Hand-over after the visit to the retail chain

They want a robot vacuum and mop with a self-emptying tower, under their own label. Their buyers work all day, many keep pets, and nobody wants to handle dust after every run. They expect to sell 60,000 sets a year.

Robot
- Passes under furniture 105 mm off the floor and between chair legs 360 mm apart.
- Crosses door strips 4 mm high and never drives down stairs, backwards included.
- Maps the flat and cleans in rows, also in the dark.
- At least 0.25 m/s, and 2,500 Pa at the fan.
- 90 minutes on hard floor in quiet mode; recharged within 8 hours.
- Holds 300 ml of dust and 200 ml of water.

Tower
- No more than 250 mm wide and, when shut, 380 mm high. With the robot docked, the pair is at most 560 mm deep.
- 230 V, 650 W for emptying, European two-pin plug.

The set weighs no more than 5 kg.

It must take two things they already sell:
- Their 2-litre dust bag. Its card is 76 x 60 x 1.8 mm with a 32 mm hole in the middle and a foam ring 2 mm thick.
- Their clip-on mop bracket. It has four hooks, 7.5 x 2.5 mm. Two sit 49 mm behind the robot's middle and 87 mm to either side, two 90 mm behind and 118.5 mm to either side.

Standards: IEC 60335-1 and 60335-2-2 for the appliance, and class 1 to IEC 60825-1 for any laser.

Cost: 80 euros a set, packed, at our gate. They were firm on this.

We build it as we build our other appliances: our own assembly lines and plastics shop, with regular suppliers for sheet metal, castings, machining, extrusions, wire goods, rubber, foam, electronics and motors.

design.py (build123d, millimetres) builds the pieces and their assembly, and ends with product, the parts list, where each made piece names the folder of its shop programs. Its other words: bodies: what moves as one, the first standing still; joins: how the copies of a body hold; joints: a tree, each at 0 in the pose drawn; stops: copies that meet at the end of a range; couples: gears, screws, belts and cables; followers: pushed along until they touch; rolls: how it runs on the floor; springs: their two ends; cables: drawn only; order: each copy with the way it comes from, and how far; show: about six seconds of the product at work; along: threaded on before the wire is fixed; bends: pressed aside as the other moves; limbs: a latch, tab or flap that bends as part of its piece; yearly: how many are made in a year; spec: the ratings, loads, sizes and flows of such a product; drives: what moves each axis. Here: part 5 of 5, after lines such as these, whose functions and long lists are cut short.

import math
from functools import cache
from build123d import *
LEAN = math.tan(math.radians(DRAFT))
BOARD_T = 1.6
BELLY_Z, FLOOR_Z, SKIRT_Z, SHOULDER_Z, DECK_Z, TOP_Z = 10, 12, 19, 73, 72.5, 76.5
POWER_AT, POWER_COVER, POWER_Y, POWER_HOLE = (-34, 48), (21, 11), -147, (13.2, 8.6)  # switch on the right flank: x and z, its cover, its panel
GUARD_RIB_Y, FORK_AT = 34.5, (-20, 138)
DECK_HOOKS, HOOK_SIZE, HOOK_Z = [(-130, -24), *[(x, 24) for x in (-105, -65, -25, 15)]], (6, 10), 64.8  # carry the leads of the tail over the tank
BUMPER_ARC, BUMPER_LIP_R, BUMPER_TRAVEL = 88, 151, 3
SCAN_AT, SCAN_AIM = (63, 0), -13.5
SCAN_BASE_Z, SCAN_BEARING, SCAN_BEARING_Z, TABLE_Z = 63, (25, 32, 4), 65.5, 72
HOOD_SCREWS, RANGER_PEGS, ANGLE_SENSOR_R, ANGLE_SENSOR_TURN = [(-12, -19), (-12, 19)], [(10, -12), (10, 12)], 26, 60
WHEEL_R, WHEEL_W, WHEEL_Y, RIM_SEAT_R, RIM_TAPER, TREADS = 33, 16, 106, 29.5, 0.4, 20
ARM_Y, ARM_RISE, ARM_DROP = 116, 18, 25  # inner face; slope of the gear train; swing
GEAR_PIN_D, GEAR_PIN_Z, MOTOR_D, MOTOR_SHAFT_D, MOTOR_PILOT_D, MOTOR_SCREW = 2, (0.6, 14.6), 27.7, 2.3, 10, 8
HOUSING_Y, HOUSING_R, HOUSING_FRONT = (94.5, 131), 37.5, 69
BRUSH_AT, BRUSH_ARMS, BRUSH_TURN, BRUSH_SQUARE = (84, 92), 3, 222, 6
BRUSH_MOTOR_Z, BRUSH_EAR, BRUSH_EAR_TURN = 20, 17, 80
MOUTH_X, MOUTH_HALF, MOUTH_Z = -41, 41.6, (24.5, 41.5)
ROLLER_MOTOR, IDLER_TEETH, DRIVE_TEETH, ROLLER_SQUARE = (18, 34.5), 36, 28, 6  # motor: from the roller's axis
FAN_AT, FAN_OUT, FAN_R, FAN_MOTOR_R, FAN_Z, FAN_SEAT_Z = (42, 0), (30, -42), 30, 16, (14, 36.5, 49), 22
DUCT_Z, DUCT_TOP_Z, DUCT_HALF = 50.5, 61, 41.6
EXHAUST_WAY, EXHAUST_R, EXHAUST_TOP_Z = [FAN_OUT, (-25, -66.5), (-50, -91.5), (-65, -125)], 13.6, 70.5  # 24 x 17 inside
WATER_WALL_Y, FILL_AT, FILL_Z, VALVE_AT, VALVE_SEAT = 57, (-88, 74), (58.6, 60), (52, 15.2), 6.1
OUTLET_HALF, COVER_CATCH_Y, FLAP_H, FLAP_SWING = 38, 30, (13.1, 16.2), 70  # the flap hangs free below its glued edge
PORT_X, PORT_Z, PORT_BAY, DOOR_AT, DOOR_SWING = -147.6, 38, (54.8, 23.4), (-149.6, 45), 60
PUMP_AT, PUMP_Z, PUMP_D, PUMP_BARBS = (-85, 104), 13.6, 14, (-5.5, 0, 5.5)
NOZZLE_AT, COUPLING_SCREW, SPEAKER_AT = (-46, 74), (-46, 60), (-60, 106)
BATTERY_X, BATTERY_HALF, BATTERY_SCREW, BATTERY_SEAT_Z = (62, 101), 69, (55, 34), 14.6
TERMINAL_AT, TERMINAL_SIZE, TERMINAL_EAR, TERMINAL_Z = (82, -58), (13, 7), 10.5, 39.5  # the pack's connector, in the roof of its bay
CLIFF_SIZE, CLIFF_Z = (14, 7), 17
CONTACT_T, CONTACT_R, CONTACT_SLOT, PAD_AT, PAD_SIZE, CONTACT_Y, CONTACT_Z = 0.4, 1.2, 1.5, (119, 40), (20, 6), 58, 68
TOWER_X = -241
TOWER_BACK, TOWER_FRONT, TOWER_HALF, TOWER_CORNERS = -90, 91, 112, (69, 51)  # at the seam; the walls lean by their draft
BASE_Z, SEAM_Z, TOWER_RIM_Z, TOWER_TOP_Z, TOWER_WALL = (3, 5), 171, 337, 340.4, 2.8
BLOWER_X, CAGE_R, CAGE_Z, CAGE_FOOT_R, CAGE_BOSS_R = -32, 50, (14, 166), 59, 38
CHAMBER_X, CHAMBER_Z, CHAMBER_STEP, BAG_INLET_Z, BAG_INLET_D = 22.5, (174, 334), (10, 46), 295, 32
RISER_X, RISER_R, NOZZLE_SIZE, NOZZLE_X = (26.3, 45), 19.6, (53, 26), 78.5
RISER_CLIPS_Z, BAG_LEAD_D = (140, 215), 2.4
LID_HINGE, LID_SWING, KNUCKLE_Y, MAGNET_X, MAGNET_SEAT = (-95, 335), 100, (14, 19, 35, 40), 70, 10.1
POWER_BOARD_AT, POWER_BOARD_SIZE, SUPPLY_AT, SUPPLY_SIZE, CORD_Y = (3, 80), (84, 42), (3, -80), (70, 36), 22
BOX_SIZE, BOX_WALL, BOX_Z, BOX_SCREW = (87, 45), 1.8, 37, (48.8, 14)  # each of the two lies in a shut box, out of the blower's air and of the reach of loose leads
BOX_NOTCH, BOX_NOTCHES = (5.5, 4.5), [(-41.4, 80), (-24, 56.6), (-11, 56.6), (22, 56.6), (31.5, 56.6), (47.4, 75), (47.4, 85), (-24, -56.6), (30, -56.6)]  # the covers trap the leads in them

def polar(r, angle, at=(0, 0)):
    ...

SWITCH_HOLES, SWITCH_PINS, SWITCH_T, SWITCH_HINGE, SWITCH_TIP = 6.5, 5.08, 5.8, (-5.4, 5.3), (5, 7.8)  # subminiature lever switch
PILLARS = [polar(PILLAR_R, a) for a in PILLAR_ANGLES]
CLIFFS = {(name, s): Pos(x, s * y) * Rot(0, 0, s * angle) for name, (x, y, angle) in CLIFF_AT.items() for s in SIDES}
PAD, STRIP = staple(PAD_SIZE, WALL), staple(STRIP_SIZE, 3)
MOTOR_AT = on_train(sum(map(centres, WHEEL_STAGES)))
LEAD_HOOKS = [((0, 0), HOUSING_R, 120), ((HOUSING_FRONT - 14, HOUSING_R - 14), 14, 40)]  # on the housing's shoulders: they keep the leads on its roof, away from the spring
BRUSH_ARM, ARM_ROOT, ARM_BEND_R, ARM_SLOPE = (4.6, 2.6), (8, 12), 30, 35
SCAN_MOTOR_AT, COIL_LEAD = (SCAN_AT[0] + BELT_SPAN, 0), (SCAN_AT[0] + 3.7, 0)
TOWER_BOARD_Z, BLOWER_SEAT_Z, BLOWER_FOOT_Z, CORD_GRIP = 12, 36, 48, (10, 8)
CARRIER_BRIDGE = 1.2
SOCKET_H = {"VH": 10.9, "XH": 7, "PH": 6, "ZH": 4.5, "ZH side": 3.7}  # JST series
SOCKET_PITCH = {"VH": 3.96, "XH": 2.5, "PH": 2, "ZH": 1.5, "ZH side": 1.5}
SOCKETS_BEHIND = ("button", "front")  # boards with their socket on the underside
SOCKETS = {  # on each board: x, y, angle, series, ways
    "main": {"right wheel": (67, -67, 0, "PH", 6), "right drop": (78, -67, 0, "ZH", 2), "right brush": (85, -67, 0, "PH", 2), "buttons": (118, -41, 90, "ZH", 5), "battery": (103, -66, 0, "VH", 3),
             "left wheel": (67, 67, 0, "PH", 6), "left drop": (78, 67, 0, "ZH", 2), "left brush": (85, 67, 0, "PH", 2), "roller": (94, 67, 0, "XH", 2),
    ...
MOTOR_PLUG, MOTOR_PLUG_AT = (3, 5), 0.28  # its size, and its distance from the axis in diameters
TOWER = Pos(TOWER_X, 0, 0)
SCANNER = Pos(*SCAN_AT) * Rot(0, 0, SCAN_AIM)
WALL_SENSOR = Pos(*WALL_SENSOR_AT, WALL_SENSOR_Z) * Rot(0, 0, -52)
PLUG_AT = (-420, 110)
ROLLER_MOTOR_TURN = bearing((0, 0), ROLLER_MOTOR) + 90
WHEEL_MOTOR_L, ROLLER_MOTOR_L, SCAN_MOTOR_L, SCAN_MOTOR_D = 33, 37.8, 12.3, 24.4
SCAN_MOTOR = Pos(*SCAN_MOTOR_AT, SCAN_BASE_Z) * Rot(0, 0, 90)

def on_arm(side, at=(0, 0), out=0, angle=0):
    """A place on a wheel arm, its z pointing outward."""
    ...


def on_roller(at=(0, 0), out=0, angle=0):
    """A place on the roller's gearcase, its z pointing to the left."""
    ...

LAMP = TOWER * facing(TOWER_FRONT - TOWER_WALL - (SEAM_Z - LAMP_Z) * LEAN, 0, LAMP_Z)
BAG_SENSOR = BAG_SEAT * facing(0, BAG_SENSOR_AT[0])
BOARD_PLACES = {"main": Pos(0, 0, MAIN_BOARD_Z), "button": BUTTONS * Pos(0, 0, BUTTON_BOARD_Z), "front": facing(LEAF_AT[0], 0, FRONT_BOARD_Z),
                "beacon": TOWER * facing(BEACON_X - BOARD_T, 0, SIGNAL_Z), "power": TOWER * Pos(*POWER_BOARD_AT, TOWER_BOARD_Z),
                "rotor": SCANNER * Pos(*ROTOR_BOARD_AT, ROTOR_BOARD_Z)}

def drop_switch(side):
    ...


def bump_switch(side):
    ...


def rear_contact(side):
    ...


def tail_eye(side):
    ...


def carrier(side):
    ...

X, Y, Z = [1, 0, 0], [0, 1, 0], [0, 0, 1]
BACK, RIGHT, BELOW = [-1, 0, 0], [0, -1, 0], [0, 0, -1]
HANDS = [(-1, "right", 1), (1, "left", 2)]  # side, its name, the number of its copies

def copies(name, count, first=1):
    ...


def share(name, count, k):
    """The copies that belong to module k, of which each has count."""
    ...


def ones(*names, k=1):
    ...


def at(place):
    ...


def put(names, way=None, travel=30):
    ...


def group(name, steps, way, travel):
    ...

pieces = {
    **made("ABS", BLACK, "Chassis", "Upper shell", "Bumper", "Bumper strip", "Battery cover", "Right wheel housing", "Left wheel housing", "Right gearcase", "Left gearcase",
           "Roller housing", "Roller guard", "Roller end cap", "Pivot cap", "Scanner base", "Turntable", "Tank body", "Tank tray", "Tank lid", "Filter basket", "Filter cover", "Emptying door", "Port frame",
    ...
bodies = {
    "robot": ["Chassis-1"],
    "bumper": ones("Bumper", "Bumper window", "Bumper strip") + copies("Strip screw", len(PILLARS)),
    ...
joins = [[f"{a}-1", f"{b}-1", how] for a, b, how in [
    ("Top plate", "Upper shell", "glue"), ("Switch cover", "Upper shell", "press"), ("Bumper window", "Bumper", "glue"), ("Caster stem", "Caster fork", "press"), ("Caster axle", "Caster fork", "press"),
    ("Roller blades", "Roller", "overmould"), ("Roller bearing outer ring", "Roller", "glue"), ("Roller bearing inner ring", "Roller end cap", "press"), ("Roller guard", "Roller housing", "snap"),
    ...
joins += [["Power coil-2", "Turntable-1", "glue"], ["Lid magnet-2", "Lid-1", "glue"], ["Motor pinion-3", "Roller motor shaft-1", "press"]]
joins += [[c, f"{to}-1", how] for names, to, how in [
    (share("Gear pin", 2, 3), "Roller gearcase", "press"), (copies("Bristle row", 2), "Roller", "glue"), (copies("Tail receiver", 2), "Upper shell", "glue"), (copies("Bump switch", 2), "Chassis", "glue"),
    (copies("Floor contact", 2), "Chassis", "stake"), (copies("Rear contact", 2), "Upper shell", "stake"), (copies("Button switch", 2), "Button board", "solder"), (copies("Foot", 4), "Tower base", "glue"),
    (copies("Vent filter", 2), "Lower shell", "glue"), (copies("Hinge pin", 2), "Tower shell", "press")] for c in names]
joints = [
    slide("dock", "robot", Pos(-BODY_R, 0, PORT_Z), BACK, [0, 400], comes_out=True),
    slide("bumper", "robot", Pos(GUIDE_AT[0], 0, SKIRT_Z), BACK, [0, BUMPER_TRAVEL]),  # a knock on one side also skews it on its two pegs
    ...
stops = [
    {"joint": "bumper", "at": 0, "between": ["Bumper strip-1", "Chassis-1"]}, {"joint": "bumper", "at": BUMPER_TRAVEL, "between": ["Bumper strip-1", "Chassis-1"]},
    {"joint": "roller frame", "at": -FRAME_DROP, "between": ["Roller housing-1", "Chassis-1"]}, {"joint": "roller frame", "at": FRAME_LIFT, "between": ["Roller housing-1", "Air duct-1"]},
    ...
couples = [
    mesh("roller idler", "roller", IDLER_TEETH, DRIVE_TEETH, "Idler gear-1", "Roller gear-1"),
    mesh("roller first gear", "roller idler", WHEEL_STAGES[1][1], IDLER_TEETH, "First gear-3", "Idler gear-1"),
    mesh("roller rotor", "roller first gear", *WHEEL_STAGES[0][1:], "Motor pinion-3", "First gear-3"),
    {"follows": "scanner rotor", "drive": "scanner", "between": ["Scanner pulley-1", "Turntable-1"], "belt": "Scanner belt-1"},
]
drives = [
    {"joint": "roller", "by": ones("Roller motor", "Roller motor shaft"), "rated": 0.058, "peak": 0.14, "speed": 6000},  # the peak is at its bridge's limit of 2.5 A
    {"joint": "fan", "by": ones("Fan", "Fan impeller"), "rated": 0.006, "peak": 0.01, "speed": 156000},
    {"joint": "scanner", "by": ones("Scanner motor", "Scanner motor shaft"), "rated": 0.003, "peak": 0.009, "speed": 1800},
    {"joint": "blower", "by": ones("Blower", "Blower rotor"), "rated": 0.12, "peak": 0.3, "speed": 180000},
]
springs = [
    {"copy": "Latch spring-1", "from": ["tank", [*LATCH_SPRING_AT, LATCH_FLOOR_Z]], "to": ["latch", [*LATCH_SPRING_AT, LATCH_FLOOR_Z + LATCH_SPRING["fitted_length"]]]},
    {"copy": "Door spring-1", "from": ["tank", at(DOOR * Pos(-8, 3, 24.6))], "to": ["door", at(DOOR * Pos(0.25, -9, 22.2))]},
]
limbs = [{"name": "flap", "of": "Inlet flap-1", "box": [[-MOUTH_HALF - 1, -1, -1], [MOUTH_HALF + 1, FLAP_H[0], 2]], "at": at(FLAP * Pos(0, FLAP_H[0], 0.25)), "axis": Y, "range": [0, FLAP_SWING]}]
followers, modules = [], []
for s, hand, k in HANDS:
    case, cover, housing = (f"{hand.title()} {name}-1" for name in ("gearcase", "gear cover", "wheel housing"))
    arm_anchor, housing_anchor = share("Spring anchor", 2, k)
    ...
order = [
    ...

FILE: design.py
    *group("bumper shell", [put("Bumper-1"), put("Bumper window-1", X, 160)], X, 170), put("Bumper strip-1", BELOW, 30), put(copies("Strip screw", len(PILLARS)), BELOW, 30),
    put("Battery-1", BELOW, 40), {"put": ["Battery cover-1"], "turn": {"at": [BATTERY_X[1], 0, BELLY_Z], "axis": RIGHT, "angle": 25}, "path": [[-4.5, 0, -2.1], [0, 0, -20]]},
    put(copies("Battery screw", 2), BELOW, 25),
    {"group": "roller brush", "steps": [put("Roller-1"), put("Roller blades-1", Y, 160), put("Bristle row-1", BELOW, 15), put("Bristle row-2", Z, 15),
                                        put(ones("Roller bearing outer ring", "Roller bearing inner ring"), RIGHT, 10), put("Roller end cap-1", RIGHT, 10)]},
    {"put": ["@roller brush"], "path": [[0, -7, 0], [0, 0, -50]]},
    *group("guard", [put("Roller guard-1"), put("Squeegee-1", BELOW, 10)], BELOW, 20),
    *[step for _, hand, k in HANDS for step in group(f"{hand} side brush", [put(f"Side brush-{k}"), *[
        put(c, at(Rot(0, 0, BRUSH_TURN + 360 * n / BRUSH_ARMS) * Rot(0, ARM_SLOPE, 0) * Pos(1, 0, 0)), 10) for n, c in enumerate(share("Bristle tuft", BRUSH_ARMS, k))]], BELOW, 20)],
    *group("tower", [
        put("Tower base-1"), put(copies("Foot", 4), BELOW, 10), put("Blower foot-1", Z, 20), put(ones("Blower", "Blower rotor"), Z, 20), put("Blower ring-1", Z, 15), put("Blower cage-1", Z, 170), put(copies("Cage screw", 4), Z, 20),
        put(ones("Power board", "Power supply"), Z, 20), put(copies("Tower board screw", 8), Z, 25), put(ones("Cord grip", "Mains plug"), Z, 15),
        *group("dock front", [
            put("Dock panel-1"), put("Signal window-1", BACK, 40),
            *[step for _, hand, k in HANDS for step in group(f"{hand} carrier", [put(f"Contact carrier-{k}"), put(f"Dock contact-{k}", X, 12)], BACK, 55)],
            put(copies("Carrier spring", 2), BACK, 50), put("Spring bar-1", BACK, 35), put(copies("Bar screw", 2), BACK, 30),
            *group("beacon", [put("Beacon board-1"), put("Beacon mask-1", X, 10)], BACK, 15), put(copies("Beacon screw", 2), BACK, 20),
            *group("riser duct", [put("Riser-1"), put("Riser cover-1", BACK, 10), put("Riser gasket-1", BACK, 10)], BACK, 40), put(copies("Riser screw", 2), BACK, 30), put("Port seal-1", X, 25)], X, 90),
        put(copies("Panel screw", 2), BELOW, 15), {"put": copies("Board cover", 2), "path": [[0, 0, 5], [-20, 0, 0], [0, 0, 140]]}, put(copies("Board cover screw", 4), Z, 20),
        *group("lower sleeve", [put("Lower shell-1"), put("Tower lamp-1", BACK, 10), put("Vent filter-1", Y, 10), put("Vent filter-2", RIGHT, 10)], Z, 320), put("Tower shell-1", Z, 160),
        *group("chamber", [put("Bag chamber-1"), put("Bag holder-1", Z, 80), put("Bag sensor-1", X, 10), put("Lid magnet-1", Z, 10)], Z, 170), put(copies("Chamber screw", 4), Z, 175),
        put("Motor filter-1", Z, 175), put(ones("Dust bag", "Bag card", "Bag seal"), Z, 160),
        *group("tower lid", [put("Lid-1"), put("Lid gasket-1", BELOW, 15), put("Lid magnet-2", BELOW, 10)], Z, 15), put("Hinge pin-1", RIGHT, 30), put("Hinge pin-2", Y, 30)], BACK, 60),
]

# Rails. Pack: 14.4 V, 10 A at most, through a slow 8 A fuse and the transistor that the rocker switch turns on. Cleaning takes 4.5 A, and 9 A with every drive at its limit. From it 5 V, 1 A (step-down) and 3.3 V, 0.5 A (linear).
#   14.4 V: each wheel motor on a bridge limited to 1.6 A; the roller (1.1 A) on a bridge limited to 2.5 A, with a 3 A plug; each side brush (0.2 A) on a low-side switch with a shunt and a resettable fuse;
#     the fan (1.5 A) has its own driver, with speed input and signal.
#   5 V: scanner motor and pump on low-side switches; the angle sensor and the speaker's amplifier; a bridge that drives the fixed coil at 140 kHz. Across a gap of 0.6 the second coil feeds the rotor board, which gives the ranger 5 V, 0.2 A.
#   3.3 V: controller, radio, gyro, encoders, six cliff sensors, the wall sensor, and the beam receivers in nose and tail; bumper, wheel-drop and button switches pull inputs to ground.
#   Charging: plus is the left contact, and pin 1 of each socket. The charger chip runs on these 19 V alone, watches the pack's thermistor, and gives 0.49 A up to 16.8 V.
#   There is no emergency stop: the start button, a dropped wheel or a cliff makes the controller turn every driver off, and the rocker switch cuts the pack's rail.
# Tower: 230 V, 3 A through a 6.3 A fuse to the blower's relay and to the isolated 19 V, 0.7 A supply, which feeds the contacts and the 5 V of controller, beacon, lamp and bag sensor.

def lead(body, place, way=Z, row=X):
    """A cable's end: its body, its point, the way in which the cable leaves it, and the step from one terminal to the next."""
    return body, place.position, *((place * Pos(*v)).position - place.position for v in (way, row))


def socket(board, name, off_centre=0):
    x, y, angle, series, _ = SOCKETS[board][name]
    body, high, row = {"beacon": "dock", "power": "dock", "rotor": "scanner"}.get(board, "robot"), SOCKET_H[series], (SOCKET_PITCH[series], 0, 0)
    place = BOARD_PLACES[board] * Pos(x, y) * Rot(0, 0, angle) * Pos(off_centre * row[0], 0)
    if series == "ZH side":
        return lead(body, place * Pos(0, 3, -high / 2), Y, row)
    return lead(body, place * Pos(0, 0, -high), BELOW, row) if board in SOCKETS_BEHIND else lead(body, place * Pos(0, 0, BOARD_T + high), Z, row)


def cable(d, colours, start, end, *way, poles=(), flat=False):
    """One wire for each colour, side by side from terminal to terminal; a single one is a sheathed cable or a hose. poles: where the wires end in a shared socket, from its middle. flat: they lie level, for hooks and notches."""
    points, colours = [start[1], *map(Vector, way), end[1]], colours.split()
    headings = [start[2], *((b - a).normalized() for a, b in zip(points, points[2:])), -end[2]]
    steps = [start[3]]
    for heading in headings[1:-1]:
        step = heading.cross(Vector(Z)) if flat else heading.cross(steps[-1]).cross(heading)
        steps.append(step.normalized() * math.copysign(d, step.dot(steps[-1])))
    steps.append(end[3] * math.copysign(1, end[3].dot(steps[-1])))
    course = list(zip([start[0], *[end[0]] * (len(way) + 1)], points, steps, headings))
    wires = [[[body, at(Pos(point + step * (k - (len(colours) - 1) / 2))), at(Pos(heading))] for body, point, step, heading in course] for k in range(len(colours))]
    for wire, pole in zip(wires, poles):
        wire[-1][1] = at(Pos(end[1] + end[3] * pole))
    return [{"d": d, "finish": f"{colour} rubber", "through": wire} for colour, wire in zip(colours, wires)]


def over_wheel(y):
    """A way over a wheel housing, under its two hooks."""
    (rear, rear_r, rear_turn), (front, front_r, front_turn) = LEAD_HOOKS
    way = [polar(rear_r + 3.3, rear_turn + 15), *(polar(rear_r + 0.8, rear_turn + a, rear) for a in (4, -6, -18, -30)), *((x, HOUSING_R + 0.8) for x in (10, 28, 46)),
           *(polar(front_r + 0.9, front_turn + a, front) for a in (50, 25, 0))]
    return [(x, y, WHEEL_R + z) for x, z in way]

def under_deck(y):
    """A way over the tank, in the deck's hooks, and on behind the rib that guards the scanner's belt."""
    return [*((x, hook_y + y, HOOK_Z + 3) for x, hook_y in DECK_HOOKS[1:]), (40, GUARD_RIB_Y + 7 + y, HOOK_Z + 3), (65, GUARD_RIB_Y + 9 + y, HOOK_Z + 3), (95, GUARD_RIB_Y + 9 + y, HOOK_Z + 3)]


def through_fork(side):
    return [(FORK_AT[0] + dx, side * FORK_AT[1], SKIRT_Z - 1) for dx in (8, 0, -6)]


def notch(k, off_centre=0):
    """Where a lead passes through a notch in a board's box."""
    return TOWER_X + BOX_NOTCHES[k][0] + off_centre, BOX_NOTCHES[k][1], BOX_Z - 2


def wheel_lead(side, hand):
    return lead(f"{hand} arm", on_arm(side, MOTOR_AT, 0, ARM_RISE + 90) * Pos(9, 0, -WHEEL_MOTOR_L - 7), BELOW)


def motor_lead(body, place, d, length):
    return lead(body, place * Pos(-MOTOR_PLUG_AT * d - MOTOR_PLUG[0] / 2, 0, -length - 1.25), BACK, (0, 2, 0))


def switch_lead(place):
    return lead("robot", place * Pos(-SWITCH_PINS / 2, -5, SWITCH_T / 2), RIGHT, (SWITCH_PINS, 0, 0))


def brush_lead(side):
    return lead("robot", Pos(BRUSH_AT[0], side * BRUSH_AT[1], BRUSH_MOTOR_Z) * Rot(0, 0, side * BRUSH_EAR_TURN) * Pos(-8.2, 0, 36.5), BACK, (0, 2, 0))


def cliff_lead(name, side):
    return lead("robot", CLIFFS[name, side] * Pos(0, 0, CLIFF_Z + 8), Z, (0, 1.5, 0))


def tail_lead(side):
    return lead("robot", tail_eye(side) * Pos(0, -2.5), BELOW, (1.3, 0, 0))


def barb(k):
    return lead("robot", Pos(*PUMP_AT, PUMP_Z) * Pos(13, PUMP_BARBS[k], 30), X, Y)


def nozzle(side):
    return lead("robot", Pos(NOZZLE_AT[0], side * NOZZLE_AT[1], FLOOR_Z + 5))


def supply_socket(way):
    return lead("dock", TOWER * Pos(SUPPLY_AT[0] + 30 * way, SUPPLY_AT[1], TOWER_BOARD_Z + 10), Z, (0, 5, 0))


TWO, THREE, FIVE, MAINS = "red black", "red white black", "red white orange grey black", "brown blue"
PAD_TIP = Pos(0, PAD["base"][1], 2 * (CONTACT_R + CONTACT_T) + PAD["ahead"][0][1])
STRIP_TIP = Pos(0, STRIP["base"][0], CARRIER_BRIDGE - 2 * CONTACT_R - CONTACT_T - STRIP["ahead"][0][1])
PLUS, MINUS = -0.5, 0.5  # pins 1 and 2 of a socket
SUPPLY_5V, MOTOR_SINK, COIL_A, COIL_B, SUPPLY_3V3, RANGE, ANGLE, GROUND = (k - 3.5 for k in range(8))  # the scanner's socket
TAIL_3V3, TAIL_RIGHT, TAIL_LEFT, TAIL_GROUND = (k - 1.5 for k in range(4))
GRIP = TOWER * Pos(TOWER_BACK + (SEAM_Z - BASE_Z[1]) * LEAN + 5, CORD_Y, BASE_Z[1] + CORD_GRIP[1] / 2)
RISER_WAY = [(TOWER_X + RISER_X[0] + 4, RISER_R + 0.2 + BAG_LEAD_D / 2, z + dz) for z in RISER_CLIPS_Z[::-1] for dz in (8, 0, -8)]
cables = [
    *cable(1.8, THREE, lead("robot", Pos(TERMINAL_AT[0], TERMINAL_AT[1] - TERMINAL_SIZE[1] / 2, TERMINAL_Z - 1.5), RIGHT, (4, 0, 0)), socket("main", "battery"), (90, -74, 39), (100, -82, 47), (100, -87, 61), (102, -76, 70)),
    *cable(2.5, "black", wheel_lead(-1, "right"), socket("main", "right wheel"), (41, -58, 56), (46, -48, 58), (56, -48, 62), (64, -58, 63), (67, -64, 60)),
    *cable(2.5, "black", wheel_lead(1, "left"), socket("main", "left wheel"), (43, 60, 59), (47, 51, 65), (58, 51, 70), (67, 60, 67)),
    *cable(0.9, TWO, switch_lead(drop_switch(-1)), socket("main", "right drop"), (21, -84, 18), (42, -79, 27), (66, -76, 38), (67, -77, 53), (72, -71, 60)),
    *cable(0.9, TWO, switch_lead(drop_switch(1)), socket("main", "left drop"), (23, 89, 19), (45, 82, 19), (66, 75, 37), (71, 80, 54), (76, 73, 61)),
    *cable(1.1, TWO, brush_lead(-1), socket("main", "right brush"), (84, -73, 60)),
    *cable(1.1, TWO, brush_lead(1), socket("main", "left brush"), (84, 72, 60)),
    *cable(1.3, TWO, motor_lead("roller frame", on_roller(ROLLER_MOTOR, 0, ROLLER_MOTOR_TURN), MOTOR_D, ROLLER_MOTOR_L), socket("main", "roller"), (27, 37, 47), (39, 46, 50), (54, 48, 62), (68, 56, 69), (88, 64, 64)),
    *cable(0.9, "red black white blue", lead("robot", Pos(FAN_AT[0], FAN_MOTOR_R + 4, 29.5), Y, (2, 0, 0)), socket("main", "fan"), (45, 37, 34), (45, 31, 54), (54, 34, 63)),
    *cable(0.6, FIVE, socket("button", "main"), socket("main", "buttons"), (86, -54, 61), (82, -38, 60), (83, -23, 59), (94, -19, 59), (105, -28, 62), (113, -37, 62)),  # a loop lets the shell be lifted
    *cable(0.6, FIVE, socket("front", "main"), socket("main", "front"), (129, 9, 63), (132, -10, 68)),
    *cable(0.9, TWO, switch_lead(bump_switch(-1)), socket("main", "right bump"), (112, -68, 39), (123, -75, 48), (137, -52, 54), (132, -41, 58)),
    *cable(0.9, TWO, switch_lead(bump_switch(1)), socket("main", "left bump"), (115, 69, 39), (123, 71, 47), (134, 56, 55), (131, 42, 58)),
    *cable(0.8, THREE, cliff_lead("front", -1), socket("main", "right front cliff"), (138, -25, 40), (138, -25, 55), (135, -32, 64), (131, -40, 62)),
    *cable(0.8, THREE, cliff_lead("front", 1), socket("main", "left front cliff"), (138, 25, 40), (139, 25, 55), (135, 32, 65), (130, 41, 63)),
    *cable(0.8, THREE, cliff_lead("side", -1), socket("main", "right side cliff"), (17, -139, 34), (2, -138, 29), *through_fork(-1), (-38, -134, 26), (-41, -118, 36), (-36, -107, 49), *over_wheel(-105), (73, -105, 57), (79, -95, 58), (90, -80, 60), (105, -57, 61), (109, -50, 59), flat=True),
    *cable(0.8, THREE, cliff_lead("side", 1), socket("main", "left side cliff"), (17, 141, 33), (2, 142, 27), *through_fork(1), (-37, 134, 26), (-42, 122, 38), (-37, 113, 52), *over_wheel(111), (72, 111, 59), (81, 102, 58), (92, 84, 60), (104, 58, 62), (108, 50, 60), flat=True),
    *cable(0.8, THREE, cliff_lead("rear", -1), socket("main", "right rear cliff"), (-68, -120, 35), (-48, -106, 41), (-37, -101, 50), *over_wheel(-101), (73, -101, 58), (78, -90, 59), (88, -79, 61), (106, -61, 63), flat=True),
    *cable(0.8, THREE, cliff_lead("rear", 1), socket("main", "left rear cliff"), (-68, 121, 36), (-50, 114, 45), (-37, 109, 53), *over_wheel(107), (74, 107, 56), (81, 97, 58), (93, 83, 64), (107, 63, 62), flat=True),
    *cable(0.8, THREE, lead("robot", WALL_SENSOR * Pos(-2.5, -16, 10)), socket("main", "wall"), (88, -108, 61), (99, -84, 58), (113, -68, 60)),
    *cable(0.9, TWO, lead("robot", Pos(POWER_AT[0], POWER_Y + 10.5, POWER_AT[1] + 1.8), Z, (5, 0, 0)), socket("main", "switch"), (-36, -131, 57), (-37, -119, 55), (-34, -112, 56), *over_wheel(-109), (72, -109, 58), (78, -103, 56), (95, -90, 62), (104, -68, 61), (116, -54, 63), flat=True),
    *cable(0.9, TWO, lead("robot", Pos(*SPEAKER_AT, FLOOR_Z + 4), Z, (4, 0, 0)), socket("main", "speaker"), (-55, 108, 29), (-41, 106, 43), (-34, 104, 53), *over_wheel(103), (72, 102, 59), (78, 92, 58), (95, 78, 63), (111, 65, 61), flat=True),
    *cable(1, TWO, lead("robot", Pos(*PUMP_AT, PUMP_Z + 38), Z, (6, 0, 0)), socket("main", "pump"), (-76, 102, 61), (-55, 100, 56), (-37, 100, 51), *over_wheel(99.5), (73, 98, 59), (80, 88, 60), (95, 73, 65), (117, 60, 64), flat=True),
    *cable(1.4, "red", lead("robot", rear_contact(1) * PAD_TIP), socket("main", "rear contacts", PLUS), (-136, 39, 67), (-123, 21, 71), *under_deck(3.2), (107, 55, 68), (118, 67, 66), (129, 61, 67), (125, 45, 65)),  # a loop lets the shell be lifted
    *cable(1.4, "black", lead("robot", rear_contact(-1) * Rot(0, 0, 180) * PAD_TIP), socket("main", "rear contacts", MINUS), (-140, -37, 68), (-136, -30, 68), (*DECK_HOOKS[0], HOOK_Z + 3), (-123, -17, 68), (-119, -3, 67), (-116, 18, 70), *under_deck(1.5), (109, 55, 68), (119, 68, 68), (130, 62, 66), (124, 48, 64)),
    *cable(0.6, THREE, tail_lead(-1), socket("main", "tail"), (-139, -2, 66), (-131, 3, 67), (-118, 18, 68), *under_deck(-3.2), (107, 41, 68), (125, 41, 71), (133, 50, 68), (125, 53, 61), poles=(TAIL_3V3, TAIL_RIGHT, TAIL_GROUND), flat=True),
    *cable(0.6, THREE, tail_lead(1), socket("main", "tail"), (-139, 5, 66), (-130, 10, 67), (-118, 20, 67), *under_deck(-0.9), (107, 45, 68), (123, 43, 71), (132, 51, 68), (121, 53, 61), poles=(TAIL_3V3, TAIL_LEFT, TAIL_GROUND), flat=True),
    *cable(1.4, "red", lead("robot", Pos(*PAD_AT, BELLY_Z - CONTACT_T) * Rot(0, 0, 180) * PAD_TIP), socket("main", "floor contacts", PLUS), (120, 28, 33), (127, 8, 40), (136, -14, 42), (140, -19, 57), (135, -26, 61)),
    *cable(1.4, "black", lead("robot", Pos(PAD_AT[0], -PAD_AT[1], BELLY_Z - CONTACT_T) * PAD_TIP), socket("main", "floor contacts", MINUS), (121, -30, 29), (132, -20, 41), (140, -14, 53), (136, -21, 62)),
    *cable(0.9, TWO, motor_lead("robot", SCAN_MOTOR, SCAN_MOTOR_D, SCAN_MOTOR_L), socket("main", "scanner"), (112, -15, 53), (118, -14, 60), (126, -9, 60), poles=(SUPPLY_5V, MOTOR_SINK)),
    *cable(0.6, TWO, lead("robot", Pos(COIL_LEAD[0], 3.2, SCAN_BASE_Z + 4.1), RIGHT), socket("main", "scanner"), (*COIL_LEAD, 64), (72, 0, 57), (100, 16, 56), (121, 9, 59), (127, 1, 57), poles=(COIL_A, COIL_B)),
    *cable(0.6, "red white", lead("robot", Pos(*SCAN_AT, SCAN_BASE_Z - 2.5), BELOW, (0, 2.5, 0)), socket("main", "scanner"), (70, 5, 55), (100, 18, 58), (122, 12, 60), (128, 5, 58), poles=(SUPPLY_3V3, RANGE)),
    *cable(0.6, THREE, lead("robot", Pos(*polar(ANGLE_SENSOR_R, ANGLE_SENSOR_TURN, SCAN_AT), SCAN_BASE_Z + 1.8), BELOW), socket("main", "scanner"), (85, 21, 57), (106, 17, 56), (117, 13, 60), (127, 8, 62), poles=(SUPPLY_5V, ANGLE, GROUND)),
    *cable(0.5, TWO, lead("scanner", SCANNER * Pos(-5, 0, 69), X, Y), socket("rotor", "coil"), (61, 0.5, 71), (60, 0.5, 76), (60, 0.5, 85), (55.5, -4, 87)),
    *cable(0.5, TWO, lead("scanner", SCANNER * Pos(2, 8, 83), BACK, (0, 1.5, 0)), socket("rotor", "ranger"), (61, 9, 85)),
    *cable(4, "white", lead("robot", Pos(COUPLING_SCREW[0], VALVE_AT[0], 24)), barb(0), (-44, 62, 43), (-48, 83, 49), (-57, 95, 47)),
    *cable(4, "white", barb(2), nozzle(1), (-56, 105, 39), (-47, 89, 35), (-46, 78, 28)),
    *cable(4, "white", barb(1), nozzle(-1), (-52, 96, 42), (-44, 73, 35), (-41, 49, 22), (-48, 16, 16), (-43, -34, 17), (-42, -55, 31), (-44, -68, 29)),
    # tower
    *cable(5.4, "black", lead("dock", Pos(*PLUG_AT) * Pos(38, 0, 8), X), lead("dock", GRIP, BACK), (-361, 91, 6), (-375, 52, 14), (-360, 28, 10)),
    *cable(2, MAINS, lead("dock", GRIP, X, (0, 2.2, 0)), socket("power", "mains"), (-310, 32, 9), (-304, 58, 14), (-299, 75, 27), (-292, 80, 32), notch(0), (-276, 80, 32), flat=True),
    *cable(2, MAINS, socket("power", "supply in"), supply_socket(-1), (-263, 63, 32), notch(1), (-267, 38, 33), (-250, -1, 43), (-263, -33, 41), notch(7), (-267, -72, 34), flat=True),
    *cable(2, MAINS, lead("dock", TOWER * Pos(BLOWER_X + 35, 6, 65), Y, (0, 0, 5)), socket("power", "blower"), (-245, 24, 58), (-256, 30, 40), (-255, 41, 30), notch(2), (-249, 63, 33), flat=True),
    *cable(1.3, TWO, supply_socket(1), socket("power", "supply out"), (-209, -72, 33), notch(8), (-214, -45, 30), (-220, -23, 12), (-220, 19, 12), (-219, 44, 31), notch(3), (-219, 63, 31), flat=True),
    *cable(1.4, "red", lead("left contact", carrier(1) * STRIP_TIP, BELOW), socket("power", "contacts", PLUS), (-181, 58, 63), (-198, 52, 59), (-206, 40, 45), (-209, 43, 35), notch(4, -1), (-211, 62, 31)),
    *cable(1.4, "black", lead("right contact", carrier(-1) * STRIP_TIP, BELOW), socket("power", "contacts", MINUS), (-180, -58, 62), (-190, -52, 48), (-189, -28, 17), (-191, 24, 16), (-206, 45, 32), notch(4, 1), (-209, 63, 30)),
    *cable(0.6, FIVE, socket("beacon", "power"), socket("power", "beacon"), (-179, 67, 98), (-179, 74, 83), (-182, 77, 48), (-185, 77, 40), notch(5), (-199, 74, 31)),
    *cable(0.8, TWO, lead("dock", LAMP * Pos(0, 0, -6), BELOW, (2.5, 0, 0)), socket("beacon", "lamp"), (-176, 14, 147), (-187, 50, 134), (-182, 60, 118)),
    *cable(BAG_LEAD_D, "black", lead("dock", BAG_SENSOR * Pos(0, 0, 11)), socket("power", "bag"), (-197, 34, 290), (-190, 52, 268), (-188, 70, 215), (-186, 55, 197), (-184, 39, 214), (-182, 35, 261), (-193, 27, 275), (-208, 22, 263), (-212, 23, 240),
           *RISER_WAY, (-211, 24, 116), (-208, 33, 96), (-188, 77, 70), (-177, 85, 53), (-180, 86, 41), notch(6), (-200, 85, 28)),  # a loop lets the chamber be lifted out
]

CLEANING = {"left brush": -720, "right brush": 720, "roller": 1440, "fan": 2880, "scanner": 720}
product = {
    "name": "Robot vacuum and mop with self-emptying tower",
    "yearly": 60000,
    "pieces": pieces, "bodies": bodies, "joins": joins, "joints": joints, "stops": stops, "couples": couples, "followers": followers, "limbs": limbs, "drives": drives, "springs": springs, "cables": cables, "order": order,
    "bends": [["Bellows-1", "Roller housing-1"], ["Bellows-1", "Tank body-1"], ["Port seal-1", "Tank body-1"]],
    "rolls": {"along": X, "wheels": [["right wheel", "Tyre-1"], ["left wheel", "Tyre-2"], ["caster wheel", "Caster wheel-1"]]},
    "show": [
        {"move": {"flap": FLAP_SWING}, "seconds": 0.2},
        {"move": {"roll": 300, "dock": 300, **CLEANING}, "seconds": 2.5, "steady": True},
        {"move": {"bumper": BUMPER_TRAVEL}, "seconds": 0.3},
        {"move": {"bumper": 0, "roll": 0, "dock": 0, **{joint: 2 * turns for joint, turns in CLEANING.items()}}, "seconds": 2.5, "steady": True},
        {"move": {"door": DOOR_SWING, "blower": 3600}, "light": True, "seconds": 0.8},
        {"move": {"door": 0, "flap": 0, "lid": LID_SWING}, "seconds": 1},
    ],
    "spec": {"grams": 5000, "volts": 230, "watts": 650,
             "flows": [{"of": "air", "in": [MOUTH_X + 4, 0, sum(MOUTH_Z) / 2], "out": [*EXHAUST_WAY[-2], DUCT_Z + 6], "open": {"flap": FLAP_SWING}, "bore": 5},
                       {"of": "air", "in": [PORT_X + 20, 0, PORT_Z], "out": [TOWER_X + BLOWER_X, 0, BAG_INLET_Z], "open": {"door": DOOR_SWING}, "bore": 8}]},
}
